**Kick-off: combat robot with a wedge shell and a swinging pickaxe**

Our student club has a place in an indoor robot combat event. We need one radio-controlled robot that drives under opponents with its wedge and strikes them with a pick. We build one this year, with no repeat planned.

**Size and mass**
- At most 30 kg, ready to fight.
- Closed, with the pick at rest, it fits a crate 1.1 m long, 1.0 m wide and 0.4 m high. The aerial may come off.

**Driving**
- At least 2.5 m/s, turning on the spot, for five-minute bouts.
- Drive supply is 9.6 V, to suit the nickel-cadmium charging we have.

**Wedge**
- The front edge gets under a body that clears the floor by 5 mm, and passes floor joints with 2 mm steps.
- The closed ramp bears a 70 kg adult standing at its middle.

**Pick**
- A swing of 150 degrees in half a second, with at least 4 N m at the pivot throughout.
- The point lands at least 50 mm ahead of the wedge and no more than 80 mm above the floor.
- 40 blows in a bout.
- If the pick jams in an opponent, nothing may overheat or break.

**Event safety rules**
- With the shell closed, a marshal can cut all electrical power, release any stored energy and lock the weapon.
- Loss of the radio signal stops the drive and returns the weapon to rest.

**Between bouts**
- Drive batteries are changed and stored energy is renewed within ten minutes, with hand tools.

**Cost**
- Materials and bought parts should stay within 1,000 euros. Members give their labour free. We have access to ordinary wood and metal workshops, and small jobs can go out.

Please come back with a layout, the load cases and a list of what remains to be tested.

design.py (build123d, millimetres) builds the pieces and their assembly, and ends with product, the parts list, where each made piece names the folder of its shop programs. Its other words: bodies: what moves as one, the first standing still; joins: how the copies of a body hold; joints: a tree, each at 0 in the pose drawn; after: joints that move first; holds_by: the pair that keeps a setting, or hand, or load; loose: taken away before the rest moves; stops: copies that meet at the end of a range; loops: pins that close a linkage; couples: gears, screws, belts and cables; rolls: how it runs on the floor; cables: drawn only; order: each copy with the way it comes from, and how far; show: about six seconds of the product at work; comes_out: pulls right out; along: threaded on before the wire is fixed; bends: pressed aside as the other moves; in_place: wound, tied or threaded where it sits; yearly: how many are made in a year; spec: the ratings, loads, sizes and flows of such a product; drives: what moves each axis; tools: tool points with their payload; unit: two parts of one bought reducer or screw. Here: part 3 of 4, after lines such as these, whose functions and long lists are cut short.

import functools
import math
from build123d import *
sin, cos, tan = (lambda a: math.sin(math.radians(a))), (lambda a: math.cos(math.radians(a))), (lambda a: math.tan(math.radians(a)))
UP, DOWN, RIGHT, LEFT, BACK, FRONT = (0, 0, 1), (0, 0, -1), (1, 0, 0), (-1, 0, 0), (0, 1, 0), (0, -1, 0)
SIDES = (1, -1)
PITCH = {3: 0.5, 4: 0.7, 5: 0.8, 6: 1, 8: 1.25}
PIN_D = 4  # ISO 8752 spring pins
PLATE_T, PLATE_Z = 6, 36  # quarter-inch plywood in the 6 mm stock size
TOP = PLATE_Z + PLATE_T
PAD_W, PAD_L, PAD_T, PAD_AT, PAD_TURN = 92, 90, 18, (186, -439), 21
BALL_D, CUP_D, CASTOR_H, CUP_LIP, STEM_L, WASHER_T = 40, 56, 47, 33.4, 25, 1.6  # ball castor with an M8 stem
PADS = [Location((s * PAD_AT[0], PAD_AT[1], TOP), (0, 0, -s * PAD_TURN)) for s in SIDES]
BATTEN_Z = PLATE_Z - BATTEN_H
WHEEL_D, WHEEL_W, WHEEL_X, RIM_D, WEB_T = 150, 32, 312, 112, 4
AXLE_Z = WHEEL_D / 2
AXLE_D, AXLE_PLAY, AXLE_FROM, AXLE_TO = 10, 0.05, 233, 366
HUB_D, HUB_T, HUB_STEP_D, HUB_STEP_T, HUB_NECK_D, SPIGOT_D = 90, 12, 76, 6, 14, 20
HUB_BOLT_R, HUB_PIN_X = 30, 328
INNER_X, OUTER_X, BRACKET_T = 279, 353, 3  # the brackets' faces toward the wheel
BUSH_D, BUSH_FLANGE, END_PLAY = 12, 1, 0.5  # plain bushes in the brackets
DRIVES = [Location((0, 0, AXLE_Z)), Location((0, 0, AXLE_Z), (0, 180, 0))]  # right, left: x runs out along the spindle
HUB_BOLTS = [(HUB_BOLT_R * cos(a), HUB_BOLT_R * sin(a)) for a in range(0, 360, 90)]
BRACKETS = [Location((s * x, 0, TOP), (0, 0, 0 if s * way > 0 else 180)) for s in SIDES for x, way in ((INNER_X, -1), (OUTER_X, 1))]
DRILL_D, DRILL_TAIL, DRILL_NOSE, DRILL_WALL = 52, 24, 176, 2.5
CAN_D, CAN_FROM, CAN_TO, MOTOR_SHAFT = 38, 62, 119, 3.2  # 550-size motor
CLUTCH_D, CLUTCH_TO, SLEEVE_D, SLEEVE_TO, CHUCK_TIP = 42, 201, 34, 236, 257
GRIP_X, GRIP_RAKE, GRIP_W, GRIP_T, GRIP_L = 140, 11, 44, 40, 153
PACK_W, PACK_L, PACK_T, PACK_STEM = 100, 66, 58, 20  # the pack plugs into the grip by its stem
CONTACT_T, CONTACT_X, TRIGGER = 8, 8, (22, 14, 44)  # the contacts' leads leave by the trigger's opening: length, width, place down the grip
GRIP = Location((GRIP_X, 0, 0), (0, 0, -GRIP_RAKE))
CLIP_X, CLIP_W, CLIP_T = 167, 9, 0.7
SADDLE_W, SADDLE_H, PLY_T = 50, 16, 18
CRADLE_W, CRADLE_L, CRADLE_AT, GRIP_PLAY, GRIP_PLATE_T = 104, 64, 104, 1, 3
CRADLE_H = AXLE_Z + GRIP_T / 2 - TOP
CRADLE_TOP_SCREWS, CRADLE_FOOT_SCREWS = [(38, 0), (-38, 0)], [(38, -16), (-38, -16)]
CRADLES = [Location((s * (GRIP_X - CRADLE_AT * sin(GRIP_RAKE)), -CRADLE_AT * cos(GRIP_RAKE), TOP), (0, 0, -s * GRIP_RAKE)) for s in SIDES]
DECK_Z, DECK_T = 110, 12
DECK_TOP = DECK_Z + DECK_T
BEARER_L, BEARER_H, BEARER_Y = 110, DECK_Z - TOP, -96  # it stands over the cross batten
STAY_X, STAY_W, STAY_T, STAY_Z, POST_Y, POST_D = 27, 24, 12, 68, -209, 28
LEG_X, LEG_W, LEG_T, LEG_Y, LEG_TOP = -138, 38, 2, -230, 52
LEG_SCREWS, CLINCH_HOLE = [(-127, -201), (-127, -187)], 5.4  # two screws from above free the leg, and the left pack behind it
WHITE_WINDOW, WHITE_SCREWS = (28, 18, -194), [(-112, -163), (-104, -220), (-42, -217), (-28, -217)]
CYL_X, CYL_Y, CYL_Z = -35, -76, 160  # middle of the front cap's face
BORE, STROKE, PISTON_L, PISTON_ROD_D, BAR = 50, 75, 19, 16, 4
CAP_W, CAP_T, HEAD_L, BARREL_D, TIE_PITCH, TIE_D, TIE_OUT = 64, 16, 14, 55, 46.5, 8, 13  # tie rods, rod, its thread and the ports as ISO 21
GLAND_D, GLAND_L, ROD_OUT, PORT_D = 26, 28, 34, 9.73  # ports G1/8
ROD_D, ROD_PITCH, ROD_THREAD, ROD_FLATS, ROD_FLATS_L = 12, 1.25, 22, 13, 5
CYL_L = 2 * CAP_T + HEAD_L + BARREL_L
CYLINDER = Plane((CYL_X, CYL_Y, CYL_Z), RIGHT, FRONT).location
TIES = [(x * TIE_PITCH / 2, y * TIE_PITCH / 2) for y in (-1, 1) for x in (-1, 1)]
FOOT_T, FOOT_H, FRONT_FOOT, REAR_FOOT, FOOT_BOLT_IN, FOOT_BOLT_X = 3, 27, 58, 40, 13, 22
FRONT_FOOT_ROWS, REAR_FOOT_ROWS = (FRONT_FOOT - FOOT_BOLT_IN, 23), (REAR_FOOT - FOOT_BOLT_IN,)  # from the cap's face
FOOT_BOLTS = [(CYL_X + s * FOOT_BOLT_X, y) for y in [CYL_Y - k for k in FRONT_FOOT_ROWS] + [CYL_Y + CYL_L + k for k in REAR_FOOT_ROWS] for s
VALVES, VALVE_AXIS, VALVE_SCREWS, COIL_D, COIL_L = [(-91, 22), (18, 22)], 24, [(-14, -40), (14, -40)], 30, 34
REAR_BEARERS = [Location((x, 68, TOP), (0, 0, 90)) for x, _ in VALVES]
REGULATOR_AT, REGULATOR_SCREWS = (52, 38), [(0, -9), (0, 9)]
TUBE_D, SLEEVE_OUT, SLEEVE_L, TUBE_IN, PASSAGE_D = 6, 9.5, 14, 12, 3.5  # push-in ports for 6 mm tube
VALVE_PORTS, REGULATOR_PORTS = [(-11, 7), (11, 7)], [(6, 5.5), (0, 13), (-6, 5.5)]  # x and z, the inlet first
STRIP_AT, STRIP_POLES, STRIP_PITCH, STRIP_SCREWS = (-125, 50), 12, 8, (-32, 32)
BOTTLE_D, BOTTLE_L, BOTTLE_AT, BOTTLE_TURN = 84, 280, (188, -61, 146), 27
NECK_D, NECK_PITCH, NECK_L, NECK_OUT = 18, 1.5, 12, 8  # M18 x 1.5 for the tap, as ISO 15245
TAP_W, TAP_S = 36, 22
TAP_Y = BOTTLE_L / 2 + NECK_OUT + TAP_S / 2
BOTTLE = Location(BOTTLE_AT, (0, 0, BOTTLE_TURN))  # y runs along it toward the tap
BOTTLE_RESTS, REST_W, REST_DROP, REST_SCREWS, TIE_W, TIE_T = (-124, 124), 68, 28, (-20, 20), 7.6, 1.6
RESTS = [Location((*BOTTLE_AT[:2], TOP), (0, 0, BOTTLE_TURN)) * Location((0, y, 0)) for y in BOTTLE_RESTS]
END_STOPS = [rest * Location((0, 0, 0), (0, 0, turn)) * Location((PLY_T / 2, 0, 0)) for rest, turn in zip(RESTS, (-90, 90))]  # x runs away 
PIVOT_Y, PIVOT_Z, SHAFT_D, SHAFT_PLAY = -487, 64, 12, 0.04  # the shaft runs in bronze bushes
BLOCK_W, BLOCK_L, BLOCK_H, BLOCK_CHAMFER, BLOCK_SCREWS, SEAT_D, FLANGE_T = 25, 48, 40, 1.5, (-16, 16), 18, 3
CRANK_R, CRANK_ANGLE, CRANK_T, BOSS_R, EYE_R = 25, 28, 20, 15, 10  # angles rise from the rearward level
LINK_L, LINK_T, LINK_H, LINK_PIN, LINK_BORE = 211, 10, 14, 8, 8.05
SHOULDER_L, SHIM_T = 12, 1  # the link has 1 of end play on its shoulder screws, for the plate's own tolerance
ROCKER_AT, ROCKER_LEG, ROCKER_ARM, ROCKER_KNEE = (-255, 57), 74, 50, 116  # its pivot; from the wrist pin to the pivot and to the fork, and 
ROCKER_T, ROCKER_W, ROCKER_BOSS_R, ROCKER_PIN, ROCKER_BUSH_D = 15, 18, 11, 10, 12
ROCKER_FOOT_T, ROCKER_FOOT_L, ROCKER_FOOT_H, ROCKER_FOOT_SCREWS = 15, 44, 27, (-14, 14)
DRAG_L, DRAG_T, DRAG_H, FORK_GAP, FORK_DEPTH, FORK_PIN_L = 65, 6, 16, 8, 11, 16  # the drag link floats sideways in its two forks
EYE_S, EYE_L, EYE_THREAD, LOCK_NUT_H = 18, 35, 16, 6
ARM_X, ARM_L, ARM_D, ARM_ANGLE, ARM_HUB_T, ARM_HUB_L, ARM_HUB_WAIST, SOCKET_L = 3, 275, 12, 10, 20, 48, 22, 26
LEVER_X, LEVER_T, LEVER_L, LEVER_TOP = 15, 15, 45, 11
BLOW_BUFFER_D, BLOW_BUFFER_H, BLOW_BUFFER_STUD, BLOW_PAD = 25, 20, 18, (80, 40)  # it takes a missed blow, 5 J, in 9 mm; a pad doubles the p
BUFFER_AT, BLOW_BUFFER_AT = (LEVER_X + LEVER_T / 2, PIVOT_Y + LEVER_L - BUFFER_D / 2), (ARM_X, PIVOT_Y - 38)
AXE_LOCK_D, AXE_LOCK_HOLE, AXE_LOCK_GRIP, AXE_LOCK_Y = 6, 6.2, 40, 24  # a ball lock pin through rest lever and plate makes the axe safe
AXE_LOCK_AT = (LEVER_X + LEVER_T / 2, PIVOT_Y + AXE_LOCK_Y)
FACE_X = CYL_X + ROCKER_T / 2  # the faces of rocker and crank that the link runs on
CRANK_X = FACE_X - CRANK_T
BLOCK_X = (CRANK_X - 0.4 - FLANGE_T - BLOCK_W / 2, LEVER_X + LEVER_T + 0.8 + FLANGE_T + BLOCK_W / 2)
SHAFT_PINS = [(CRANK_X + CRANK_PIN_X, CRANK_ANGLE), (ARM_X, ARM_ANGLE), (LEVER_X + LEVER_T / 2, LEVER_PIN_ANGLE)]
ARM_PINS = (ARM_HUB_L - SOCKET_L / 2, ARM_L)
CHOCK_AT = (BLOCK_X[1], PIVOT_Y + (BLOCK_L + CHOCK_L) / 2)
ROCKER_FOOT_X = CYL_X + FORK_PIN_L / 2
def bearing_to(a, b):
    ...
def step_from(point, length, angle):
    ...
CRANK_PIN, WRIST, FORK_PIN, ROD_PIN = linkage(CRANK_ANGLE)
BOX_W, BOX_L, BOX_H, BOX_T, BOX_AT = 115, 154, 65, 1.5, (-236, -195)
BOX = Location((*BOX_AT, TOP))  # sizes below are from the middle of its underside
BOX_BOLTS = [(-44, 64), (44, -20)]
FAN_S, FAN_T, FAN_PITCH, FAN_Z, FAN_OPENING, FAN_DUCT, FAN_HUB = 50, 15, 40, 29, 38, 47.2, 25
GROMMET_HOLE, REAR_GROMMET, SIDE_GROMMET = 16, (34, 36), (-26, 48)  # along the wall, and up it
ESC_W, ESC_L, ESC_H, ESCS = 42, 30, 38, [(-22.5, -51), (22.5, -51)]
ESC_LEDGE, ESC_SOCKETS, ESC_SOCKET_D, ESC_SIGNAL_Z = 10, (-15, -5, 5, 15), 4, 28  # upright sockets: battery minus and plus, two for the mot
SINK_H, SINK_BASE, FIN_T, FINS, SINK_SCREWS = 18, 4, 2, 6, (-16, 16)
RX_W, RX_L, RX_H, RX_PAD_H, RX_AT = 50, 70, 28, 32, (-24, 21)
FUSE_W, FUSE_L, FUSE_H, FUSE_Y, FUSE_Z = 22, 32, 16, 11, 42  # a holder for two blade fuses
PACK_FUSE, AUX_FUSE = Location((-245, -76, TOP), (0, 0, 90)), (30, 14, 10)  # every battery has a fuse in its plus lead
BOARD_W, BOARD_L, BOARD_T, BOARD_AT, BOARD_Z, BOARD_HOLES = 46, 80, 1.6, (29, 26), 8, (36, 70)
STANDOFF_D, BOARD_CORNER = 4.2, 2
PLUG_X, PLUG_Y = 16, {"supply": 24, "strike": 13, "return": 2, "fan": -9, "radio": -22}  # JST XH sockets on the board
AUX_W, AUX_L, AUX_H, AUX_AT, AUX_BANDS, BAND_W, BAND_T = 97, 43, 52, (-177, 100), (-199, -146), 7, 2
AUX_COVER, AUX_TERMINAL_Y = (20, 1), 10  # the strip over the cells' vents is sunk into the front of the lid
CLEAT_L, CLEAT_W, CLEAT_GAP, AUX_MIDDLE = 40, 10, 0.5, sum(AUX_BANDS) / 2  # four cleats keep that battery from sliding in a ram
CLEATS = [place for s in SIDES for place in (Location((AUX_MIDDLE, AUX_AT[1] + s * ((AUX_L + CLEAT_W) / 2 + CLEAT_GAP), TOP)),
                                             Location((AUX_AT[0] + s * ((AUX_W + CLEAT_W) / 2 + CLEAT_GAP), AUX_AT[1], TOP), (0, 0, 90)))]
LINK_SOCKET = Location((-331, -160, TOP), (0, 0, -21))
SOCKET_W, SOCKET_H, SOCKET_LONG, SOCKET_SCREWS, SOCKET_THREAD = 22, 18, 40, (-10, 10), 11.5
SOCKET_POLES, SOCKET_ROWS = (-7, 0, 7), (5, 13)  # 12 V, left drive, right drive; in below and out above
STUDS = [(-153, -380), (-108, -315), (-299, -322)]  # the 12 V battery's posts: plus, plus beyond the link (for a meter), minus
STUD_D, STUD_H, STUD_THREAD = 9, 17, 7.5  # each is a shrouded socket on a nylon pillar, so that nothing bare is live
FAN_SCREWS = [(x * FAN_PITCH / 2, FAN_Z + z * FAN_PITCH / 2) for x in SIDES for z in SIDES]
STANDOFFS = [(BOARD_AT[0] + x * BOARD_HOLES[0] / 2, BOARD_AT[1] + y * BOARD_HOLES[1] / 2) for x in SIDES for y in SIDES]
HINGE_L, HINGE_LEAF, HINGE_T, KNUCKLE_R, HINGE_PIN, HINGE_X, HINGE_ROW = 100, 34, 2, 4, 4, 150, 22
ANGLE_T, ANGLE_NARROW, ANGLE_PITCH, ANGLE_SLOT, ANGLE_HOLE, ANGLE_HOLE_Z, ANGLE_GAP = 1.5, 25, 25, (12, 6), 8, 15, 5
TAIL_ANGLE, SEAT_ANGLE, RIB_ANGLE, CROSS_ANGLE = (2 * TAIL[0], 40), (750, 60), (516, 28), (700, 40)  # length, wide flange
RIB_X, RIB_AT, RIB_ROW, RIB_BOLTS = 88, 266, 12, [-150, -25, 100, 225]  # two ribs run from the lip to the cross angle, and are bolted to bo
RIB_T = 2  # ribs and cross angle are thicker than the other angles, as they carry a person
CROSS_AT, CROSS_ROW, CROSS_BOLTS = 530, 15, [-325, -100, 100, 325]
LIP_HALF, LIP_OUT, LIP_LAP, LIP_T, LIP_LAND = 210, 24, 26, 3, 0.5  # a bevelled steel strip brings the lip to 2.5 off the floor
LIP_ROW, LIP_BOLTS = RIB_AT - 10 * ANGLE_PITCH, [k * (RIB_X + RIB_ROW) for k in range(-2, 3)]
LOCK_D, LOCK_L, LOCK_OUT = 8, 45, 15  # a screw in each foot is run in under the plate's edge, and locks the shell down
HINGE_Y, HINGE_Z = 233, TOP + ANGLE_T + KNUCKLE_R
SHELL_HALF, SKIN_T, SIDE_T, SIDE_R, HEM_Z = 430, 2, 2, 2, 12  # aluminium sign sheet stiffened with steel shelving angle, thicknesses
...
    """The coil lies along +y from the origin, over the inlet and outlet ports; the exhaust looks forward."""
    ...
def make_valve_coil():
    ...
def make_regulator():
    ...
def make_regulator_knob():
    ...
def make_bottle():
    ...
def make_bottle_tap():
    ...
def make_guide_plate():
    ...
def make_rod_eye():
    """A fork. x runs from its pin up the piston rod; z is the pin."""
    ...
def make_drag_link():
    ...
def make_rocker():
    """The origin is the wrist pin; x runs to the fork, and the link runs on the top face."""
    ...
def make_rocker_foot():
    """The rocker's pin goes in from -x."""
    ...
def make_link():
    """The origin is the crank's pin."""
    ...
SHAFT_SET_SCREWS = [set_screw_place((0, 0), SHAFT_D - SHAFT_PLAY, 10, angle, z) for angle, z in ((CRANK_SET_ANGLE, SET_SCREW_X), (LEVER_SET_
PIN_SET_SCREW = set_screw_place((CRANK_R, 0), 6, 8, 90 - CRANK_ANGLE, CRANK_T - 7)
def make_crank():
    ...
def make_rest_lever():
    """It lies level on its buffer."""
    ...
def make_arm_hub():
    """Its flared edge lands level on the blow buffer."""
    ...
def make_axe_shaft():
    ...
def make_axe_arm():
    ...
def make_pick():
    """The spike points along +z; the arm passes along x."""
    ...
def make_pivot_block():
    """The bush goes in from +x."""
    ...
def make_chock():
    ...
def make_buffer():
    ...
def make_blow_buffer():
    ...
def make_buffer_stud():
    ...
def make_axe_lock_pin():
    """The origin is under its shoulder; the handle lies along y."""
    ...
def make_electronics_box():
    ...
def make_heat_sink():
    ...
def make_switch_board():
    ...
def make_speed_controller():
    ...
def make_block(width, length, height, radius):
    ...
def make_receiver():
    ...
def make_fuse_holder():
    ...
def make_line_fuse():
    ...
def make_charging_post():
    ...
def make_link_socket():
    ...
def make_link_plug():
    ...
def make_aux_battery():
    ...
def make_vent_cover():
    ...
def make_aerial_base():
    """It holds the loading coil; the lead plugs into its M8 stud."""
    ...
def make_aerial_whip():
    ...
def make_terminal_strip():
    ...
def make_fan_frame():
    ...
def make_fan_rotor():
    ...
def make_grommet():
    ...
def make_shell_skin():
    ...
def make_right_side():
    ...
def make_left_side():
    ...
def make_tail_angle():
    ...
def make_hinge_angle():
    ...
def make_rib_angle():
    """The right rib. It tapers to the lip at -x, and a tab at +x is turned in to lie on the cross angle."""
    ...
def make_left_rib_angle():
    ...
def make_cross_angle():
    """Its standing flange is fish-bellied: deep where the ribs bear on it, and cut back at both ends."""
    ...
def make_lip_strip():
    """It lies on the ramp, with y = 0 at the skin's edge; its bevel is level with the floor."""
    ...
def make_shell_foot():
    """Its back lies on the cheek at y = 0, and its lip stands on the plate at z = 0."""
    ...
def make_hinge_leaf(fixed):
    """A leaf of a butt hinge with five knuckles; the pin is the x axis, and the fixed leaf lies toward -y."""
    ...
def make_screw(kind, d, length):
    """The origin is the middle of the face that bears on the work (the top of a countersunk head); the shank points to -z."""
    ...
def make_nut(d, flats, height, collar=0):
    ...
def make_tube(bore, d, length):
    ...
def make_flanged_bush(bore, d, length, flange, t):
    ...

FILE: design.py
def make_spring_pin(length):
    with BuildPart() as pin:
        Cylinder(PIN_D / 2, length)
        chamfer(pin.edges().filter_by(GeomType.CIRCLE), 0.4)
        Cylinder(PIN_D / 2 - 0.8, length, mode=Mode.SUBTRACT)
        with Locations((0, -PIN_D / 2, 0)):
            Box(0.48, PIN_D, length, mode=Mode.SUBTRACT)
    return pin.part


def make_shoulder_screw(d, length):
    """ISO 7379. The origin is the end of the shoulder; the thread points to -z."""
    head, height, key, m, neck, neck_l, thread_l = {8: (13, 5.5, 4, 6, 4.6, 2.6, 11), 10: (16, 7, 5, 8, 6.25, 2.8, 13)}[d]
    top = length + height
    with BuildPart() as screw:
        revolve(outline([(0, top), (head / 2 - 0.5, top), (head / 2, top - 0.5), (head / 2, length), (d / 2, length), (d / 2, 0), (neck / 2, 0), (neck / 2, -neck_l),
                         (m / 2, -neck_l), (m / 2, 0.6 - thread_l), (m / 2 - 0.6, -thread_l), (0, -thread_l)]), Axis.Z)
        with BuildSketch(Plane.XY.offset(top)):
            RegularPolygon(key / 2, 6, major_radius=False)
        extrude(amount=-0.6 * height, mode=Mode.SUBTRACT)
    return screw.part


def make_clinch_nut():
    with BuildPart() as nut:  # M4
        revolve(outline([(2, -0.9), (CLINCH_HOLE / 2, -0.9), (CLINCH_HOLE / 2, 0), (3.95, 0), (3.95, 2), (2, 2)]), Axis.Z)
    return nut.part


def make_blind_rivet():
    grip = SKIN_T + SIDE_T
    with BuildPart() as rivet:
        revolve(outline([(1.2, 1.7), (2.8, 1.4), (4.2, 0.6), (4.2, 0), (2, 0), (2, -grip), (2.9, -grip), (2.9, -grip - 1.6), (2.1, -grip - 4), (0, -grip - 4), (0, 0.5), (1.2, 0.5)]), Axis.Z)
    return rivet.part


# ================================================================ assembly
AXE = on_shaft(ARM_X, ARM_ANGLE)
PICK = AXE * Location((ARM_L, 0, 0), (-90, 0, 0))
LINK_PINS = [on_shaft(FACE_X, 0, CRANK_PIN), on_shaft(FACE_X, 0, WRIST)]
CRANK, LEVER = on_shaft(CRANK_X, CRANK_ANGLE), on_shaft(LEVER_X, 0)
ROCKER_PIVOT = at((ROCKER_FOOT_X, *ROCKER_AT), LEFT)
FORK_PINS = [at((CYL_X + FORK_PIN_L / 2, *pin), LEFT) for pin in (ROD_PIN, FORK_PIN)]
LIP_BOLT_PLACES = [RAMP.location * Location((*p, LIP_T)) for p in LIP_SPOTS]
TAB_BOLTS = [RAMP.location * at((s * (RIB_X + RIB_ROW), CROSS_AT - RIB_T, -SKIN_T - ANGLE_HOLE_Z), FRONT) for s in SIDES]
AERIAL = RAMP.location * Location(AERIAL_AT)
FAN = BOX * Plane((0, -BOX_L / 2, FAN_Z), RIGHT, FRONT).location
FLOOR = BOX * Location((0, 0, BOX_T))
SKIN_BOLTS = ([RAMP.location * Location(p) for p in RIB_SPOTS] + [SEAT.location * at((*p, -SEAT_OUT), DOWN) for p in SEAT_SPOTS])
LEAF_BOLTS = [SEAT.location * at((*p, -SEAT_OUT), DOWN) for p in LEAF_SPOTS]
FLIP = Location((0, 0, 0), (180, 0, 0))


def under(points, z=PLATE_Z):
    """Places of screws that go up from below."""
    return [at((x, y, z), DOWN) for x, y in points]


def over(points, z):
    return [Location((x, y, z)) for x, y in points]


def behind(places, grip):
    """Places of the nuts on these screws."""
    return [place * Location((0, 0, -grip)) * FLIP for place in places]


if __name__ == "__main__":
    pad, cup, ball = make_castor_pad(), make_castor_cup(), make_castor_ball()
    saddle, cradle, grip_plate, clip = make_drill_saddle(), make_grip_cradle(), make_grip_plate(), make_drill_clip()
    axle, hub, centre, tyre, bracket = make_axle(), make_wheel_hub(), make_wheel_centre(), make_tyre(), make_axle_bracket()
    half_a, half_b, pack, can, armature, gear_case = make_drill_half(1), make_drill_half(-1), make_drill_pack(), make_motor_can(), make_armature(), make_gearbox_case()
    first_stage, spindle, bearing, chuck = make_planet_carrier(0), make_planet_carrier(1), make_spindle_bearing(), make_chuck()
    clutch, sleeve = make_fluted_ring(CLUTCH_D, 34, DRILL_NOSE + 0.5, CLUTCH_TO, 10), make_fluted_ring(SLEEVE_D, 24, CLUTCH_TO + 2, SLEEVE_TO, 14)
    rear_bearer, rest, block, sink, esc = make_rear_bearer(), make_bottle_rest(), make_pivot_block(), make_heat_sink(), make_speed_controller()
    tie_rod, piston_seal, fitting, coil, grommet = make_tie_rod(), make_seal(BORE - 5.3, BORE), make_air_fitting(), make_valve_coil(), make_grommet()
    tie, band = make_band(BOTTLE_D / 2, BOTTLE_AT[2] - PLATE_Z, True, TIE_W, TIE_T), make_band(AUX_L / 2, PLATE_T + AUX_H, False, BAND_W, BAND_T)
    axle_bush, pivot_bush = make_flanged_bush(AXLE_D, BUSH_D, 7, 18, BUSH_FLANGE), make_flanged_bush(SHAFT_D, SEAT_D, 20, 24, FLANGE_T)
    short_pin, long_pin, shoulder_screw, rivet = make_spring_pin(20), make_spring_pin(30), make_shoulder_screw(LINK_PIN, SHOULDER_L), make_blind_rivet()
    fixed_leaf, moving_leaf, shell_foot = make_hinge_leaf(True), make_hinge_leaf(False), make_shell_foot()
    keel, bottle_stop, contacts, fork_pin, clinch_nut = make_keel(), make_bottle_stop(), make_contact_block(), make_shoulder_screw(LINK_PIN, FORK_PIN_L), make_clinch_nut()
    cleat, charging_post, shim = make_battery_cleat(), make_charging_post(), make_tube(LINK_PIN + 0.1, 14, SHIM_T)
    nut4, nut5, nut8, lock_nut8 = make_nut(4, 7, 3.2, 1.8), make_nut(5, 8, 4.7, 1.5), make_nut(8, 13, 6.8), make_nut(8, 13, 6.8, 2.4)
    nut6, washer6 = make_nut(6, 10, 5.2, 1.8), make_tube(6.4, 12, WASHER_T)
    washer5, washer8, standoff = make_tube(5.3, 10, 1), make_tube(8.4, 16, WASHER_T), make_tube(3, STANDOFF_D, BOARD_Z)
    wheel_bolts = [drive * at((WHEEL_X + WEB_T, y, z), RIGHT) for drive in DRIVES for y, z in HUB_BOLTS]
    fan_screws = [BOX * at((x, -BOX_L / 2 - FAN_T, z), FRONT) for x, z in FAN_SCREWS]
    blocks = [Location((x, PIVOT_Y, TOP), (0, 0, turn)) for x, turn in zip(BLOCK_X, (0, 180))]
    assembly = Compound(children=[
        Location((0, 0, PLATE_Z)) * make_baseplate(),  # Baseplate-1
        *[Location((x, 0, BATTEN_Z), (0, 0, 90)) * keel for x in BLOCK_X],  # Keel
        Location((0, BEARER_Y, BATTEN_Z)) * make_cross_batten(),  # Cross batten-1
        Location((0, 0, BATTEN_Z)) * make_axle_batten(),  # Axle batten-1
        *[place * make_screw("wood", 4, 20) for place in over(BATTEN_SPOTS, TOP)],  # Batten screw
        *[place * pad for place in PADS],  # Castor pad
        *[place * make_screw("wood", 4, 20) for place in under(spots(PADS, PAD_SCREW_SPOTS))],  # Pad screw
        *[place * cup for place in over(CASTORS, CASTOR_H)],  # Castor cup
        *[place * ball for place in over(CASTORS, CASTOR_H)],  # Castor ball
        *[place * washer8 for place in over(CASTORS, TOP + PAD_T)],  # Castor washer
        *[place * lock_nut8 for place in over(CASTORS, TOP + PAD_T + WASHER_T)],  # Castor nut
        *[Location((s * CLIP_X, 0, TOP), (0, 0, 90)) * saddle for s in SIDES],  # Drill saddle
        *[place * cradle for place in CRADLES],  # Grip cradle
        Location((0, BEARER_Y, TOP)) * make_bearer(),  # Deck bearer-1
        *[place * rear_bearer for place in REAR_BEARERS],  # Rear bearer
        *[place * rest for place in RESTS],  # Bottle rest
        *[place * bottle_stop for place in END_STOPS],  # Bottle stop
        *[place * make_screw("wood", 4, 30) for place in under(LONG_SCREW_SPOTS)],  # Base screw
        *[place * make_screw("wood", 4, 50) for place in under(BEARER_SPOTS, BATTEN_Z)],  # Bearer screw
        *[drive * half_a for drive in DRIVES[:1]],  # Blue drill cover
        *[drive * half_b for drive in DRIVES[:1]],  # Blue drill housing
        *[drive * half_b for drive in DRIVES[1:]],  # Grey drill cover
        *[drive * half_a for drive in DRIVES[1:]],  # Grey drill housing
        *[drive * pack for drive in DRIVES],  # Drill battery pack
        *[drive * contacts for drive in DRIVES],  # Pack contact block
        *[drive * can for drive in DRIVES],  # Drill motor
        *[drive * armature for drive in DRIVES],  # Drill armature
        *[drive * gear_case for drive in DRIVES],  # Gearbox ring case
        *[drive * first_stage for drive in DRIVES],  # First planet stage
        *[drive * spindle for drive in DRIVES],  # Spindle stage
        *[drive * bearing for drive in DRIVES],  # Spindle bearing
        *[drive * clutch for drive in DRIVES],  # Clutch ring
        *[drive * chuck for drive in DRIVES],  # Chuck
        *[drive * sleeve for drive in DRIVES],  # Chuck sleeve
        *[Location((s * CLIP_X, 0, PLATE_Z), (0, 0, -90)) * clip for s in SIDES],  # Drill clip
        *[place * Location((0, 0, CRADLE_H)) * grip_plate for place in CRADLES],  # Grip plate
        *[place * make_screw("wood", 4, 30) for place in over(spots(CRADLES, CRADLE_TOP_SCREWS), TOP + CRADLE_H + GRIP_PLATE_T)],  # Grip screw
        *[drive * axle for drive in DRIVES],  # Axle
        *[drive * hub for drive in DRIVES],  # Wheel hub
        *[drive * Location((HUB_PIN_X, 0, 0)) * make_spring_pin(18) for drive in DRIVES],  # Hub pin
        *[drive * centre for drive in DRIVES],  # Wheel centre
        *[drive * tyre for drive in DRIVES],  # Tyre
        *[place * make_screw("hex", 5, 30) for place in wheel_bolts],  # Wheel bolt
        *[place * nut5 for place in behind(wheel_bolts, WEB_T + HUB_T + HUB_STEP_T)],  # Wheel nut
        *[place * bracket for place in BRACKETS],  # Axle bracket
        *[place * at((0, 0, AXLE_Z - TOP), LEFT) * axle_bush for place in BRACKETS],  # Axle bush
        *[place * make_screw("sunk", 5, 16) for place in under(BRACKET_SPOTS)],  # Bracket screw
        *[place * nut5 for place in over(BRACKET_SPOTS, TOP + BRACKET_T)],  # Bracket nut
        Location((STAY_X, POST_Y, TOP)) * make_stay_post(),  # Stay post-1
        Location((STAY_X, POST_Y, STAY_Z)) * make_stay(),  # Stay-1
        at((STAY_X, BEARER_Y + PLY_T / 2, STAY_Z + STAY_T / 2), BACK) * make_screw("wood", 4, 40),  # Stay screw-1
        Location((STAY_X, POST_Y, STAY_Z + STAY_T)) * make_screw("sunk", 5, 55),  # Post screw-1
        at((STAY_X, POST_Y, PLATE_Z), DOWN) * washer5,  # Post washer-1
        at((STAY_X, POST_Y, PLATE_Z - 1), DOWN) * nut5,  # Post nut-1
        Location((0, 0, DECK_Z)) * make_deck(),  # Deck-1
        *[place * make_screw("wood", 4, 30) for place in over(DECK_SPOTS, DECK_TOP)],  # Deck screw
        Location((LEG_X, LEG_Y, TOP)) * make_deck_leg(),  # Deck leg-1
        *[place * make_screw("sunk", 4, 16) for place in over(LEG_SCREWS, DECK_TOP)],  # Leg top screw
        *[place * clinch_nut for place in under(LEG_SCREWS, DECK_Z - LEG_T)],  # Leg nut
        Location((0, 0, DECK_TOP)) * make_guide_plate(),  # Guide plate-1
        *[place * make_screw("sunk", 5, 20) for place in under(WHITE_SCREWS, DECK_Z)],  # Guide plate screw
        CYLINDER * make_cylinder_barrel(),  # Cylinder barrel-1
        CYLINDER * make_cylinder_cap(True),  # Cylinder front cap-1
        CYLINDER * make_cylinder_cap(False),  # Cylinder rear cap-1
        CYLINDER * make_cushion_head(),  # Cushion head-1
        CYLINDER * make_rod_gland(),  # Rod gland-1
        CYLINDER * Location((0, 0, 4)) * make_seal(PISTON_ROD_D, PISTON_ROD_D + 4.9),  # Rod seal-1
        *[CYLINDER * Location(p) * tie_rod for p in TIES],  # Tie rod
        CYLINDER * make_piston_rod(),  # Piston rod-1
        *[CYLINDER * Location((0, 0, PISTON_Z + z + width / 2)) * piston_seal for z, width in PISTON_GROOVES[::2]],  # Piston seal
        CYLINDER * make_guide_ring(),  # Piston guide ring-1
        Location((CYL_X, CYL_Y, DECK_TOP)) * make_cylinder_foot(FRONT_FOOT, FRONT_FOOT_ROWS),  # Front foot-1
        Location((CYL_X, CYL_Y + CYL_L, DECK_TOP), (0, 0, 180)) * make_cylinder_foot(REAR_FOOT, REAR_FOOT_ROWS),  # Rear foot-1
        *[CYLINDER * Location((x, y, FOOT_T * (y < 0))) * nut8 for x, y in TIES],  # Tie nut
        *[CYLINDER * Location((x, y, -CYL_L - FOOT_T * (y < 0))) * FLIP * nut8 for x, y in TIES],  # Tie nut
        *[place * make_screw("sunk", 5, 25) for place in under(FOOT_BOLTS, DECK_Z)],  # Foot screw
        *[place * nut5 for place in over(FOOT_BOLTS, DECK_TOP + FOOT_T)],  # Foot nut
        CYLINDER * at((0, 0, -CYL_L), DOWN) * fitting,  # Air fitting-1
        CYLINDER * at((0, -CAP_W / 2, -CAP_T / 2), FRONT) * fitting,  # Air fitting-2
        Location((*VALVES[0], DECK_TOP)) * make_valve_body(True),  # Strike valve-1
        Location((*VALVES[1], DECK_TOP)) * make_valve_body(False),  # Return valve-1
        *[place * coil for place in over(VALVES, DECK_TOP)],  # Valve coil
        *[place * make_screw("tapping", 2.9, 13) for place in over(VALVE_SPOTS, DECK_TOP + 2.5)],  # Valve screw

        Location((*REGULATOR_AT, DECK_TOP)) * make_regulator(),  # Regulator-1
        Location((*REGULATOR_AT, DECK_TOP)) * make_regulator_knob(),  # Regulator knob-1
        *[place * make_screw("sunk", 4, 20) for place in under(REGULATOR_SPOTS, DECK_Z)],  # Regulator screw
        Location((*STRIP_AT, DECK_TOP)) * make_terminal_strip(),  # Terminal strip-1
        *[place * make_screw("tapping", 2.9, 13) for place in over(STRIP_SPOTS, DECK_TOP + 6.4)],  # Strip screw
        BOTTLE * make_bottle(),  # Air bottle-1
        BOTTLE * make_bottle_tap(),  # Bottle tap-1
        *[place * Location((0, 0, -PLATE_T)) * tie for place in RESTS],  # Bottle tie
        at((CYL_X, ROD_PIN[0] + EYE_L, CYL_Z), BACK) * make_nut(ROD_D, 18, LOCK_NUT_H),  # Rod lock nut-1
        on_shaft(CYL_X, 0, ROD_PIN) * make_rod_eye(),  # Rod eye-1
        on_shaft(CYL_X - DRAG_T / 2, bearing_to(FORK_PIN, ROD_PIN), FORK_PIN) * make_drag_link(),  # Drag link-1
        *[place * fork_pin for place in FORK_PINS],  # Fork pin
        *[place * washer6 for place in behind(FORK_PINS, 0)],  # Fork washer
        *[place * nut6 for place in behind(FORK_PINS, WASHER_T)],  # Fork nut
        on_shaft(CYL_X, bearing_to(WRIST, FORK_PIN), WRIST) * make_rocker(),  # Rocker-1
        at((CYL_X - ROCKER_T / 2, *ROCKER_AT), RIGHT) * make_tube(ROCKER_PIN + 0.03, ROCKER_BUSH_D, ROCKER_T),  # Rocker bush-1
        ROCKER_PIVOT * make_shoulder_screw(ROCKER_PIN, FORK_PIN_L),  # Rocker pin-1
        Location((ROCKER_FOOT_X + ROCKER_FOOT_T / 2, ROCKER_AT[0], TOP)) * make_rocker_foot(),  # Rocker foot-1
        *[place * washer6 for place in under(ROCKER_SPOTS)],  # Rocker foot washer
        *[place * make_screw("button", 6, 20) for place in under(ROCKER_SPOTS, PLATE_Z - WASHER_T)],  # Rocker foot screw
        on_shaft(FACE_X + (SHOULDER_L + SHIM_T - LINK_T) / 2, bearing_to(CRANK_PIN, WRIST), CRANK_PIN) * make_link(),  # Link-1
        *[place * shim for place in LINK_PINS],  # Link washer
        *[place * shoulder_screw for place in LINK_PINS],  # Link pin
        *[place * block for place in blocks],  # Pivot block
        *[place * at((BLOCK_W / 2, 0, PIVOT_Z - TOP), RIGHT) * pivot_bush for place in blocks],  # Pivot bush
        *[place * make_screw("sunk", 6, 45) for place in under(BLOCK_SPOTS, BATTEN_Z)],  # Block screw
        Location((*CHOCK_AT, TOP)) * make_chock(),  # Chock-1
        at((*CHOCK_AT, PLATE_Z), DOWN) * make_screw("sunk", 5, 35),  # Chock screw-1
        Location((*CHOCK_AT, TOP + PLY_T)) * washer5,  # Chock washer-1
        Location((*CHOCK_AT, TOP + PLY_T + 1)) * nut5,  # Chock nut-1
        Location((0, PIVOT_Y, PIVOT_Z)) * make_axe_shaft(),  # Axe shaft-1
        CRANK * make_crank(),  # Crank-1
        on_shaft(ARM_X - ARM_HUB_T / 2, ARM_ANGLE) * make_arm_hub(),  # Arm hub-1
        LEVER * make_rest_lever(),  # Rest lever-1
        *[lever * place * make_screw("hex", 5, 10) for lever, place in zip((CRANK, LEVER), SHAFT_SET_SCREWS)],  # Shaft set screw
        CRANK * PIN_SET_SCREW * make_screw("hex", 5, 8),  # Pin set screw-1
        *[on_shaft(x, angle) * at((0, 0, 0), BACK) * long_pin for x, angle in SHAFT_PINS],  # Shaft pin
        AXE * make_axe_arm(),  # Axe arm-1
        PICK * make_pick(),  # Pick-1
        *[AXE * at((x, 0, 0), way) * short_pin for x, way in zip(ARM_PINS, (BACK, UP))],  # Arm pin
        Location((*BUFFER_AT, TOP)) * make_buffer(),  # Axe buffer-1
        Location((*BLOW_BUFFER_AT, TOP)) * make_blow_buffer(),  # Blow buffer-1
        Location((*BLOW_BUFFER_AT, TOP)) * make_buffer_stud(),  # Buffer stud-1
        Location((sum(BLOCK_X) / 2, BLOW_BUFFER_AT[1], PLATE_Z - PLATE_T)) * make_buffer_pad(),  # Buffer pad-1
        at((*BLOW_BUFFER_AT, PLATE_Z - PLATE_T), DOWN) * washer6,  # Buffer washer-1
        at((*BLOW_BUFFER_AT, PLATE_Z - PLATE_T - WASHER_T), DOWN) * make_nut(6, 10, 3),  # Buffer nut-1
        Location((*AXE_LOCK_AT, PIVOT_Z + LEVER_TOP)) * make_axe_lock_pin(),  # Axe lock pin-1
        BOX * make_electronics_box(),  # Electronics box-1
        *[place * make_screw("sunk", 5, 16) for place in under(spots([BOX], BOX_BOLTS))],  # Box screw
        *[FLOOR * Location(p) * nut5 for p in BOX_BOLTS],  # Box nut
        *[BOX * Location(p) * standoff for p in STANDOFFS],  # Standoff
        BOX * Location((*BOARD_AT, BOARD_Z)) * make_switch_board(),  # Switch board-1
        *[BOX * Location((*p, BOARD_Z + BOARD_T)) * make_screw("pan", 3, 6) for p in STANDOFFS],  # Board screw
        FAN * make_fan_frame(),  # Fan frame-1
        FAN * make_fan_rotor(),  # Fan rotor-1
        *[place * make_screw("pan", 4, 25) for place in fan_screws],  # Fan screw
        *[place * nut4 for place in behind(fan_screws, FAN_T + BOX_T)],  # Fan nut
        BOX * at((REAR_GROMMET[0], BOX_L / 2, REAR_GROMMET[1]), BACK) * grommet,  # Grommet-1
        BOX * at((-BOX_W / 2, *SIDE_GROMMET), LEFT) * grommet,  # Grommet-2
        *[FLOOR * Location(p) * esc for p in ESCS],  # Speed controller
        *[FLOOR * Location((*p, ESC_H)) * sink for p in ESCS],  # Heat sink
        *[FLOOR * Location((x + k, y, ESC_H + SINK_BASE)) * make_screw("cap", 3, 8) for x, y in ESCS for k in SINK_SCREWS],  # Sink screw
        FLOOR * Location(RX_AT) * make_block(RX_W, RX_L, RX_PAD_H, 3),  # Receiver pad-1
        FLOOR * Location((*RX_AT, RX_PAD_H)) * make_receiver(),  # Radio receiver-1
        BOX * Location((RX_AT[0] + (RX_W + FUSE_W) / 2, FUSE_Y, FUSE_Z)) * make_fuse_holder(),  # Fuse holder-1
        LINK_SOCKET * make_link_socket(),  # Link socket-1
        LINK_SOCKET * make_link_plug(),  # Removable link-1
        PACK_FUSE * make_fuse_holder(),  # Pack fuse holder-1
        *[place * make_screw("sunk", 4, 16) for place in under(SOCKET_SPOTS)],  # Socket screw
        *[place * charging_post for place in over(STUDS, TOP)],  # Charging post
        *[place * make_screw("sunk", 4, 12) for place in under(STUDS)],  # Pillar screw
        *[place * cleat for place in CLEATS],  # Battery cleat
        Location((*AUX_AT, TOP)) * make_aux_battery(),  # Auxiliary battery-1
        Location((*AUX_AT, TOP)) * make_vent_cover(),  # Vent cover-1
        Location((AUX_MIDDLE, AUX_AT[1] + AUX_TERMINAL_Y, TOP + AUX_H)) * make_line_fuse(),  # Auxiliary fuse holder-1
        *[Location((x, AUX_AT[1], PLATE_Z), (0, 0, 90)) * band for x in AUX_BANDS],  # Battery band
        Location((0, HINGE_Y - ANGLE_GAP - TAIL_ANGLE[1], TOP + ANGLE_T), (0, 180, 0)) * make_tail_angle(),  # Tail angle-1
        *[place * make_screw("sunk", 5, 16) for place in under(TAIL_SPOTS)],  # Tail screw
        *[place * nut5 for place in over(TAIL_SPOTS, TOP + ANGLE_T)],  # Tail nut
        *[Location((s * HINGE_X, HINGE_Y, HINGE_Z)) * fixed_leaf for s in SIDES],  # Fixed hinge leaf
        *[place * make_screw("sunk", 5, 20) for place in under(HINGE_SPOTS)],  # Hinge screw
        *[place * nut5 for place in over(HINGE_SPOTS, TOP + ANGLE_T + HINGE_T)],  # Hinge nut
        *[OPEN * SEAT.location * Location((s * HINGE_X, 0, 0)) * moving_leaf for s in SIDES],  # Moving hinge leaf
        OPEN * make_shell_skin(),  # Shell skin-1
        OPEN * make_right_side(),  # Right shell side-1
        OPEN * make_left_side(),  # Left shell side-1
        *[OPEN * at(point, out) * rivet for point, out in RIVETS],  # Shell rivet
        OPEN * SEAT.location * Location((0, ANGLE_GAP, -KNUCKLE_R - ANGLE_T)) * make_hinge_angle(),  # Hinge angle-1
        OPEN * RIBS[0] * make_rib_angle(),  # Rib angle-1
        OPEN * RIBS[1] * make_left_rib_angle(),  # Left rib angle-1
        OPEN * CROSS * make_cross_angle(),  # Cross angle-1
        *[OPEN * place * make_screw("button", 5, 12) for place in TAB_BOLTS],  # Rib tab screw
        *[OPEN * place * nut5 for place in behind(TAB_BOLTS, 2 * RIB_T)],  # Rib tab nut
        OPEN * RAMP.location * make_lip_strip(),  # Lip strip-1
        *[OPEN * place * make_screw("sunk", 4, 16) for place in LIP_BOLT_PLACES],  # Lip screw
        *[OPEN * behind([place], LIP_T + SKIN_T + RIB_T * (abs(x) == RIB_X + RIB_ROW))[0] * nut4 for place, x in zip(LIP_BOLT_PLACES, LIP_BOLTS)],  # Lip nut
        OPEN * AERIAL * make_aerial_base(),  # Aerial base-1
        OPEN * AERIAL * make_aerial_whip(),  # Aerial whip-1
        OPEN * behind([AERIAL], SKIN_T)[0] * lock_nut8,  # Aerial nut-1
        *[OPEN * place * make_screw("button", 5, 12) for place in SKIN_BOLTS],  # Skin screw
        *[OPEN * place * nut5 for place in behind(SKIN_BOLTS[:len(RIB_SPOTS)], SKIN_T + RIB_T) + behind(SKIN_BOLTS[len(RIB_SPOTS):], SKIN_T + ANGLE_T)],  # Skin nut
        *[OPEN * place * make_screw("button", 5, 16) for place in LEAF_BOLTS],  # Leaf screw
        *[OPEN * place * nut5 for place in behind(LEAF_BOLTS, SKIN_T + ANGLE_T + HINGE_T)],  # Leaf nut
        *[OPEN * place * shell_foot for place in SHELL_FEET],  # Shell foot
        *[OPEN * place * make_screw("button", 5, 12) for place in FOOT_BOLT_PLACES],  # Shell foot screw
        *[OPEN * place * make_screw("button", LOCK_D, LOCK_L) for place in LOCKS],  # Shell lock screw
    ])


# ================================================================ product
def made(name, material, finish, **more):
    return {name: {"folder": name.lower().replace(" ", "_"), "material": material, "finish": finish, **more}}


def unit(sold_as, *parts, **more):
    """The parts of one bought unit: name, material, finish, grams, and threads if it has any."""
    return {name: {"bought": sold_as, "material": material, "finish": finish, "grams": grams, **({"threads": threads[0]} if threads else {}), **more} for name, material, finish, grams, *threads in parts}


def stock(size, *names):
    return {name: {"bought": size} for name in names}


def thread(male, d, start, end, pitch=None):
    return {"male": male, "d": d, "pitch": pitch or PITCH[d], "from": list(start), "to": list(end)}


def copies(name, first, last=None):
    """Copies 1 to first, or first to last."""
    return [f"{name}-{k}" for k in (range(first, last + 1) if last else range(1, first + 1))]


def put(names, way=None, travel=40):
    names = [names] if isinstance(names, str) else names
    return {"put": names, "from": [round(v, 5) for v in way], "travel": travel} if way is not None else {"put": names}


def group(name, *steps):
    return {"group": name, "steps": list(steps)}


def opened(way):
    """A direction on the shut shell, as it lies when open."""
    return Vector(way).rotate(Axis.X, -OPENING)


def mirrored(way, s):
    return Vector(s * way.X, way.Y, way.Z)


def cable(d, colour, *points, shell=()):
    """Through points on the frame, and on through points on the shut shell."""
    bodies = ["frame"] * len(points) + ["shell"] * len(shell)
    points = [Vector(p) for p in points] + [(OPEN * Location(p)).position for p in shell]
    chords = [Vector()] + [(b - a) / (b - a).dot(b - a) for a, b in zip(points, points[1:])] + [Vector()]
    ways = [a + b for a, b in zip(chords, chords[1:])]
    for k in range(1, len(points) - 1):  # where it lies on the plate it runs level
        ways[k].Z *= not (bodies[k] == "frame" and TOP < points[k].Z <= TOP + d + 2)
    return {"d": d, "finish": f"{colour} plastic", "through": [[body, [round(v, 1) for v in p], [round(v, 3) for v in way.normalized()]] for body, p, way in zip(bodies, points, ways)]}


def from_pack(s, pole):
    """From a contact on the pack's stem, up inside the grip and out by the trigger's opening."""
    way = [(0, GRIP_L - PACK_STEM, CONTACT_X), (0, GRIP_L - PACK_STEM - 2 * CONTACT_T, CONTACT_X), (-4, TRIGGER[2] + 28, 4), (4, TRIGGER[2] + 6, 3), (GRIP_W / 2, TRIGGER[2], 3)]
    return [mirrored((GRIP * Location((x, -distance, AXLE_Z + pole * z))).position, s) for x, distance, z in way]


def esc_socket(n, k):
    """Two points, down into a socket of controller n."""
    return [(FLOOR * Location((ESCS[n][0] + ESC_SOCKETS[k], ESCS[n][1] + (ESC_L + ESC_LEDGE) / 2, ESC_LEDGE + z))).position for z in (2, -8)]


def esc_signal(n):
    """Two points, into the outer side of controller n."""
    return [(FLOOR * Location((ESCS[n][0] + (-1, 1)[n] * (ESC_W / 2 + out), ESCS[n][1] + 8, ESC_SIGNAL_Z))).position for out in (2, 0)]


def plug(name, pin=0, rise=0):
    return tuple((BOX * Location((BOARD_AT[0] + PLUG_X, BOARD_AT[1] + PLUG_Y[name] + 1.25 * pin, BOARD_Z + BOARD_T + rise))).position)


def socket_pin(k, row, out=0):
    return tuple((LINK_SOCKET * Location((SOCKET_POLES[k], SOCKET_LONG / 2 + out, SOCKET_ROWS[row]))).position)


def pole(k, side, out=0):
    return STRIP_AT[0] + side * (6 + out), STRIP_AT[1] + (k - (STRIP_POLES - 1) / 2) * STRIP_PITCH, DECK_TOP + 3.4


def coil_tab(n, side, out=0):
    return VALVES[n][0] + 7 * side, VALVES[n][1] + COIL_L + 22 + out, DECK_TOP + VALVE_AXIS + 10


def valve_port(n, k, out=0):
    """The bottom of a tube's socket, or a point in line with it."""
    return VALVES[n][0] + VALVE_PORTS[k][0], VALVES[n][1] + SLEEVE_L - TUBE_IN + out, DECK_TOP + VALVE_PORTS[k][1]


def regulator_port(k, out=0):
    return REGULATOR_AT[0] + REGULATOR_PORTS[k][0], REGULATOR_AT[1] + 15 + SLEEVE_L - TUBE_IN + out, DECK_TOP + REGULATOR_PORTS[k][1]


def tap_port(out=0):
    return tuple((BOTTLE * Location((0, TAP_Y + TAP_S / 2 + SLEEVE_L - TUBE_IN + out, 0))).position)


def pack_fuse(s, end, out=0):
    """The inlet (end -1) or the outlet of the fuse for that side's pack."""
    return tuple((PACK_FUSE * Location((-5 * s, end * (FUSE_L / 2 + out), 6))).position)


def box_fuse(x, end, out=0):
    """The inlet (end 1), or an outlet."""
    return BOX_AT[0] + RX_AT[0] + (RX_W + FUSE_W) / 2 + x, BOX_AT[1] + FUSE_Y + end * (FUSE_L / 2 + out), TOP + FUSE_Z + FUSE_H - 4


def aux_tab(s):
    return AUX_AT[0] + s * (AUX_W / 2 - 6), AUX_AT[1] + AUX_TERMINAL_Y, TOP + AUX_H + 6


def aux_fuse(y, out=0):
    return AUX_MIDDLE - AUX_FUSE[0] / 2 - out, AUX_AT[1] + AUX_TERMINAL_Y + y, TOP + AUX_H + 7


def post_side(k, out=0):
    return STUDS[k][0], STUDS[k][1] + STUD_D / 2 + out, TOP + STUD_H - 5


def in_side_grommet(angle):
    """Two points, in through the box's left wall."""
    y, z = step_from(SIDE_GROMMET, 3, angle)
    return [(BOX * Location((x - BOX_W / 2, y, z))).position for x in (-4, 4)]


def motor_lead(n, k, colour):
    """From controller n through the rear grommet, under the left grip and into the tail of that side's drill."""
    s, pole_z, lane = (-1, 1)[n], (-1, 1)[k], 3.6 * (2 * n + k - 1.5)
    x, y, _ = esc_socket(n, 2 + k)[0]
    gx, gz = BOX_AT[0] + REAR_GROMMET[0] + 0.6 * lane, TOP + REAR_GROMMET[1] - 1.8 * pole_z
    way_out = [(x + 5, y + 4, 71 - 4 * k), (x + 20, -214, gz), (-212, -205, gz)] if n == 0 else [(x + 1, y + 5, 72 - 3 * k), (gx, -206, gz)]
    return cable(3.4, colour, *reversed(esc_socket(n, 2 + k)), *way_out, (gx, -190, gz), (gx, -180, gz), (gx, -130, gz), (gx, -110, gz), (-192 + lane, -76, 64), (-176 + lane / 2, -47 - lane, 54), (-146, -39 - lane, 47), (-60, -39 - lane, 47),
                 (-20 + lane, -34 - lane, 53), (1.3 * lane, -16, AXLE_Z + 3 * pole_z - 7), (s * 18, 0, AXLE_Z + 4 * pole_z), (s * 32, 0, AXLE_Z + 5 * pole_z), (s * (CAN_FROM - 6), 0, AXLE_Z + 12 * pole_z))


def valve_leads(n, k, colour):
    """From the board over the box's rim to the terminal strip, and on to valve n."""
    name, i, side = ("strike", "return")[n], 2 * n + k, (-1, 1)[k]
    x, y, z = coil_tab(n, side)
    to_coil = [(-113, 92 + 3 * i, 142), (x - 5, 96 + 2 * i, 154)] if n == 0 else [(-106, 90 + 2 * k, 137), (-86, 107 + 2 * k, 127), (-60, 110 + 2 * k, 126), (-15, 110 + 2 * k, 127), (x - 4, 108, 146), (x, 96, z)]
    return [cable(1.5, colour, plug(name, side), plug(name, side, 30), (-188 + 2 * i, -130, 112), (-172 + 2 * i, -80, 112), (-158 + 2 * i, 0, 116), (-152 + 2 * i, pole(11 - i, -1)[1] - 14, 124), pole(11 - i, -1, 8), pole(11 - i, -1)),
            cable(1.5, colour, pole(11 - i, 1), pole(11 - i, 1, 5), *to_coil, coil_tab(n, side, 6), (x, y, z))]


def drill(k):
    colour = ("Blue", "Grey")[k - 1]
    return [f"{colour} drill cover-1", f"{colour} drill housing-1"] + [f"{name}-{k}" for name in ("Drill battery pack", "Drill motor", "Drill armature", "Gearbox ring case", "First planet stage",
                                                                                                  "Spindle stage", "Spindle bearing", "Clutch ring", "Chuck", "Chuck sleeve", "Pack contact block")]


def wheel_body(k):
    return [f"{name}-{k}" for name in ("Tyre", "Wheel centre", "Wheel hub", "Axle", "Hub pin", "Chuck", "Chuck sleeve", "Spindle stage")] + copies("Wheel bolt", 4 * k - 3, 4 * k) + copies("Wheel nut", 4 * k - 3, 4 * k)


def drive_steps(k):
    out, inward = (RIGHT, LEFT) if k == 1 else (LEFT, RIGHT)
    inner, outer = 2 * k - 1, 2 * k
    return [group(f"drive {k}", put(f"Wheel hub-{k}"), put(f"Axle-{k}", out, 120), put(f"Hub pin-{k}", UP), put([f"Wheel centre-{k}", f"Tyre-{k}"], out, 60),
                  put(copies("Wheel bolt", 4 * k - 3, 4 * k), out, 60), put(copies("Wheel nut", 4 * k - 3, 4 * k), inward, 20),
                  group(f"inner bracket {k}", put(f"Axle bracket-{inner}"), put(f"Axle bush-{inner}", out, 15)), put(f"@inner bracket {k}", inward, 60),
                  group(f"outer bracket {k}", put(f"Axle bracket-{outer}"), put(f"Axle bush-{outer}", inward, 15)), put(f"@outer bracket {k}", out, 30),
                  put(drill(k), inward, 40)),
            put(f"@drive {k}", UP, 120)]


def side_steps(k, s):
    rivets = lambda first, count: [f"Shell rivet-{2 * j + k}" for j in range(first, first + count)]
    name, normal = ("Right shell side-1", "Left shell side-1")[k - 1], opened(mirrored(CHEEK.z_dir, s))
    return [group(f"side {k}", put(name), put(f"Shell foot-{k}", normal), put([f"Shell foot screw-{k}", f"Shell foot screw-{k + 2}"], -normal, 20)),
            put(f"@side {k}", (s, 0, 0), 80), put(rivets(0, CHEEK_RIVETS + 1), opened(RAMP.z_dir), 15), put(rivets(CHEEK_RIVETS + 1, len(SEAT_RIVETS)), opened(-SEAT.z_dir), 15)]


DRILL = "cordless drill 9.6 V with 550 motor, planetary gearbox 36:1, 10 mm chuck and 9.6 V 1.7 Ah NiCd battery pack"
AIR_CYLINDER = f"tie-rod air cylinder, bore {BORE}, stroke {STROKE}, double-acting, cushioned at the rear end only, rod thread M12 x 1.25, worked at {BAR} bar"
CYLINDER_PARTS = ["Cylinder barrel-1", "Cylinder front cap-1", "Cylinder rear cap-1", "Cushion head-1", "Rod gland-1", "Rod seal-1", *copies("Tie rod", 4), "Piston rod-1", *copies("Piston seal", 2), "Piston guide ring-1"]
THRUST = round(BAR / 10 * math.pi * BORE**2 / 4)
HINGE_PLACE, SHUT, LOCKED = [0, HINGE_Y, HINGE_Z], round(OPENING, 2), 360 * LOCK_OUT / PITCH[LOCK_D]
ALU, STEEL, PLY = "aluminium 6061-T6", "mild steel S235", "plywood"
SHEET_ALU, SHEET_STEEL = "aluminium 5052-H32", "steel DC01"
BLACK, CREAM, PALE, SLATE = "#232b22 paint", "#eee8c8 paint", "#dddbc0 paint", "#55666c paint"
SOCKET_THREADS = [thread(False, 4, (0, y, 0), (0, y, SOCKET_THREAD)) for y in SOCKET_SCREWS]
ALONG_ARM, LOCK_PULL = Vector(0, cos(ARM_ANGLE), sin(ARM_ANGLE)), 90

product = {
    "name": "Two-wheeled combat robot with a wedge shell and a pneumatic pickaxe",
    "yearly": 1,
    "pieces": {
        **made("Baseplate", PLY, BLACK), **made("Castor pad", PLY, BLACK), **made("Chock", PLY, BLACK), **made("Drill saddle", PLY, BLACK), **made("Bottle rest", "beech", BLACK),
        **made("Keel", "pine", BLACK), **made("Cross batten", "pine", BLACK), **made("Axle batten", "pine", BLACK), **made("Buffer pad", PLY, BLACK), **made("Bottle stop", PLY, BLACK),
        **made("Grip cradle", "beech", BLACK), **made("Deck bearer", "beech", "beech"), **made("Rear bearer", "beech", "beech"), **made("Battery cleat", PLY, BLACK), **made("Deck", PLY, "#e8431a paint"),
        **made("Stay", "beech", "#f39a1e paint"), **made("Stay post", "beech", "#e8731a paint"), **made("Deck leg", SHEET_ALU, "aluminium"), **made("Grip plate", SHEET_ALU, "aluminium"),
        **made("Axle", "steel C45", "steel"), **made("Wheel hub", ALU, CREAM), **made("Axle bracket", STEEL, "dark grey paint"),
        **made("Guide plate", ALU, "aluminium"), **made("Front foot", STEEL, SLATE), **made("Rear foot", STEEL, SLATE),
        **made("Drag link", STEEL, "zinc steel"), **made("Rocker", STEEL, "zinc steel"), **made("Rocker foot", ALU, "aluminium"),
        **made("Rod eye", STEEL, "zinc steel", threads=[thread(False, ROD_D, (EYE_L, 0, 0), (EYE_L - EYE_THREAD, 0, 0), ROD_PITCH)]),
        **made("Link", STEEL, "zinc steel"), **made("Crank", STEEL, "zinc steel"), **made("Rest lever", STEEL, "zinc steel"), **made("Arm hub", STEEL, "blackened steel"),
        **made("Axe shaft", "steel C45", "steel"), **made("Axe arm", "alloy steel 42CrMo4", "blackened steel"), **made("Pick", "steel C45", "blackened steel"), **made("Pivot block", ALU, "aluminium"),
        **made("Electronics box", SHEET_ALU, "aluminium"), **made("Heat sink", ALU, "#b0308f anodised aluminium"), **made("Switch board", "FR4", "green"),
        **made("Shell skin", SHEET_ALU, "black paint", inside=CREAM), **made("Right shell side", SHEET_ALU, "black paint", inside=CREAM), **made("Left shell side", SHEET_ALU, "black paint", inside=CREAM),
        **made("Tail angle", SHEET_STEEL, "black paint"), **made("Hinge angle", SHEET_STEEL, PALE), **made("Rib angle", STEEL, PALE), **made("Cross angle", STEEL, PALE), **made("Shell foot", ALU, "aluminium"),
        **made("Left rib angle", STEEL, PALE), **made("Lip strip", STEEL, "black paint"),
        **unit(DRILL, ("Blue drill cover", "ABS", "#2c5560 plastic", 75), ("Blue drill housing", "ABS", "#2c5560 plastic", 75), ("Grey drill cover", "ABS", "#7d8880 plastic", 75),
               ("Grey drill housing", "ABS", "#7d8880 plastic", 75), ("Drill battery pack", "ABS", "#22261f plastic", 520), ("Drill motor", "steel", "zinc steel", 145), ("Drill armature", "steel", "copper", 85),
               ("Gearbox ring case", "sintered steel", "steel", 150), ("First planet stage", "sintered steel", "steel", 45), ("Spindle stage", "steel", "steel", 100), ("Spindle bearing", "steel", "steel", 21),
               ("Clutch ring", "PA6", "#3a4238 plastic", 14), ("Chuck", "steel", "steel", 140), ("Chuck sleeve", "PA6", "#2a302a plastic", 18), ("Pack contact block", "PA6", "black plastic", 10)),
        **unit(AIR_CYLINDER, ("Cylinder barrel", "aluminium", "aluminium", 105), ("Cylinder front cap", "aluminium", "#8a9aa0 paint", 145, [thread(False, PORT_D, (0, -CAP_W / 2, -CAP_T / 2), (0, 9 - CAP_W / 2, -CAP_T / 2), 0.907)]),
               ("Cylinder rear cap", "aluminium", "aluminium", 160, [thread(False, PORT_D, (0, 0, -CYL_L), (0, 0, CAP_T - CYL_L), 0.907)]), ("Cushion head", "brass", "brass", 270), ("Rod gland", "brass", "brass", 58),
               ("Rod seal", "rubber NBR", "black rubber", 0.5), ("Tie rod", "steel", "zinc steel", 65, [thread(True, TIE_D, (0, 0, TIE_OUT), (0, 0, -4)), thread(True, TIE_D, (0, 0, -CYL_L - TIE_OUT), (0, 0, 4 - CYL_L))]),
               ("Piston rod", "chromed steel C45", "chrome", 320, [thread(True, ROD_D, (0, 0, ROD_OUT), (0, 0, ROD_OUT + ROD_THREAD), ROD_PITCH)]), ("Piston seal", "rubber NBR", "black rubber", 1.3), ("Piston guide ring", "PTFE", "brown plastic", 5)),
        **unit("pram wheel 150 x 32, bore 20, solid rubber tyre", ("Wheel centre", "PP", "#f1ecd2 plastic", 90), ("Tyre", "rubber", "#ece4c0 rubber", 250)),
        **unit("ball castor with stem 40, M8 x 25, nylon ball, 50 kg", ("Castor cup", "zinc steel", "zinc steel", 342.5, [thread(True, 8, (0, 0, 0), (0, 0, STEM_L))]), ("Castor ball", "pa6", "white nylon", 38.2)),
        **unit("axial fan 50 x 50 x 15, 12 V, 21 m3/h", ("Fan frame", "pbt, glass-filled", "black plastic", 18.6), ("Fan rotor", "pbt, glass-filled", "black plastic", 12.8)),
        **unit("steel butt hinge 100 x 68 x 2, brass plated", ("Fixed hinge leaf", "steel", "black paint", 70), ("Moving hinge leaf", "steel", "brass", 58)),
        **unit("pair of solenoid air valves 3/2, 12 V 5 W, 6 mm push-in ports: strike valve closed at rest, 120 l/min, and return valve open at rest, 150 l/min", ("Strike valve", "PA6", "#f3efc9 plastic", 70), ("Return valve", "PA6", "#f0dc8c plastic", 70), ("Valve coil", "copper", "#3f7a1c plastic", 75)),
        **unit("miniature air regulator 0 to 4 bar with gauge, relief valve, check valve for return flow and 6 mm push-in ports", ("Regulator", "zinc", "aluminium", 70, [thread(False, 4, (x, y, 0), (x, y, 10)) for x, y in REGULATOR_SCREWS]), ("Regulator knob", "ABS", "red plastic", 4)),
        **unit("aluminium air bottle 1.1 l for 120 bar, in a rubber sleeve; its tap has a filler, a gauge, a burst disc, an 8 bar regulator with a 10 bar relief valve, a bleed screw for the bottle, and a shut-off and dump lever",
               ("Air bottle", "aluminium", "#1d2a1e rubber", 950, [thread(False, NECK_D, (0, BOTTLE_L / 2 + NECK_OUT, 0), (0, BOTTLE_L / 2 - 8, 0), NECK_PITCH)]),
               ("Bottle tap", "brass", "nickel", 220, [thread(True, NECK_D, (0, BOTTLE_L / 2 + NECK_OUT, 0), (0, BOTTLE_L / 2 + NECK_OUT - NECK_L, 0), NECK_PITCH)])),
        **unit("removable link, three poles, 60 A each", ("Link socket", "PA6", "white plastic", 26, SOCKET_THREADS), ("Removable link", "PA6", "#c8481e plastic", 14)),
        **unit("reversing speed controller for brushed motors, 6 to 12 V, 60 A, with 4 mm sockets, opto-isolated radio input and failsafe",
               ("Speed controller", "aluminium", "#35408a plastic", 70, [thread(False, 3, (x, 0, ESC_H), (x, 0, ESC_H - 6)) for x in SINK_SCREWS])),
        **unit("PCM radio receiver 40 MHz, 3 channels, 5 V, with failsafe and a coaxial aerial socket", ("Radio receiver", "ABS", "#f2e9c4 plastic", 60)),
        **unit("base-loaded whip aerial 40 MHz, 300 long, M8 stud", ("Aerial base", "brass", "black plastic", 30, [thread(True, 8, (0, 0, 0), (0, 0, -AERIAL_STUD))]), ("Aerial whip", "spring steel", "blackened steel", 6.7)),
        **unit("foam block 50 x 70 x 32", ("Receiver pad", "foam", "#e8dfae plastic", 6)),
        **unit("twin blade fuse holder with one inlet, a 2 A fuse and a 1 A fuse", ("Fuse holder", "PA6", "white plastic", 18)),
        **unit("twin blade fuse holder, two separate ways, with two 40 A fuses", ("Pack fuse holder", "PA6", "black plastic", 18, SOCKET_THREADS)),
        **unit("in-line blade fuse holder with a 3 A fuse", ("Auxiliary fuse holder", "PA6", "#e8dfae plastic", 7)),
        **unit("shrouded 4 mm socket on a pillar 9 x 17, M4 foot, 16 A", ("Charging post", "PA6", "#e8dfae plastic", 2, [thread(False, 4, (0, 0, 0), (0, 0, STUD_THREAD))])),
        **unit("sealed lead-acid battery 12 V 1.2 Ah", ("Auxiliary battery", "ABS", "black plastic", 568), ("Vent cover", "ABS", "#d8d4b0 plastic", 2)),
        **unit("nylon screw terminal strip, 12 ways at 8 mm, 15 A, with two 3 mm fixing holes", ("Terminal strip", "pa6", "white plastic", 26.7)),
        **unit("worm-drive hose clip 9 mm, 60 to 80", ("Drill clip", "stainless steel", "stainless steel", 20), flexible=True),
        **unit("cable tie 7.6 x 540, nylon", ("Bottle tie", "pa66", "black plastic", 7)),
        **unit("rubber battery band 7 x 2", ("Battery band", "rubber", "#d8502c rubber", 3.5)),

        **unit("self-adhesive rubber buffer 16 x 8", ("Axe buffer", "rubber", "black rubber", 1.8)),
        **unit("rubber buffer with stud 25 x 20, M6 x 18", ("Blow buffer", "rubber", "black rubber", 8.5), ("Buffer stud", "steel", "zinc steel", 10.5, [thread(True, 6, (0, 0, 0), (0, 0, -BLOW_BUFFER_STUD))])),
        **unit(f"ball lock pin {AXE_LOCK_D} x {AXE_LOCK_GRIP} with a T-handle", ("Axe lock pin", "stainless steel", "stainless steel", 22)),
        **unit("rubber grommet for a 16 mm hole, 16 x 12, 1.5 mm panel", ("Grommet", "rubber", "black rubber", 1.38)),
        **unit("push-in pneumatic fitting G1/8, 6 mm tube, straight, 10 bar", ("Air fitting", "brass", "nickel", 14.4, [thread(True, PORT_D, (0, 0, 0), (0, 0, -6), 0.907)])),
        **unit("wrapped composite plain bush 10 x 12 x 15, steel-backed PTFE", ("Rocker bush", "steel", "steel", 3.89)),
        **unit("flanged plain bush 10 x 12 x 7, flange 18, plastic", ("Axle bush", "filled pa6 with solid lubricant", "dark grey plastic", 0.56)),
        **unit("flanged sintered bush 12 x 18 x 20, flange 24 x 3", ("Pivot bush", "sintered bronze SINT-A50, oil-soaked", "bronze, brass-coloured", 22.58)),
        **unit("shoulder screw 8 x 12, M6, ISO 7379, 12.9", ("Link pin", "alloy steel 12.9", "steel", 11.9, [thread(True, 6, (0, 0, -2.6), (0, 0, -11))])),
        **unit("shoulder screw 8 x 16, M6, ISO 7379, 12.9", ("Fork pin", "alloy steel 12.9", "steel", 13.5, [thread(True, 6, (0, 0, -2.6), (0, 0, -11))])),
        **unit("shoulder screw 10 x 16, M8, ISO 7379, 12.9", ("Rocker pin", "alloy steel 12.9", "steel", 24.1, [thread(True, 8, (0, 0, -2.8), (0, 0, -13))])),
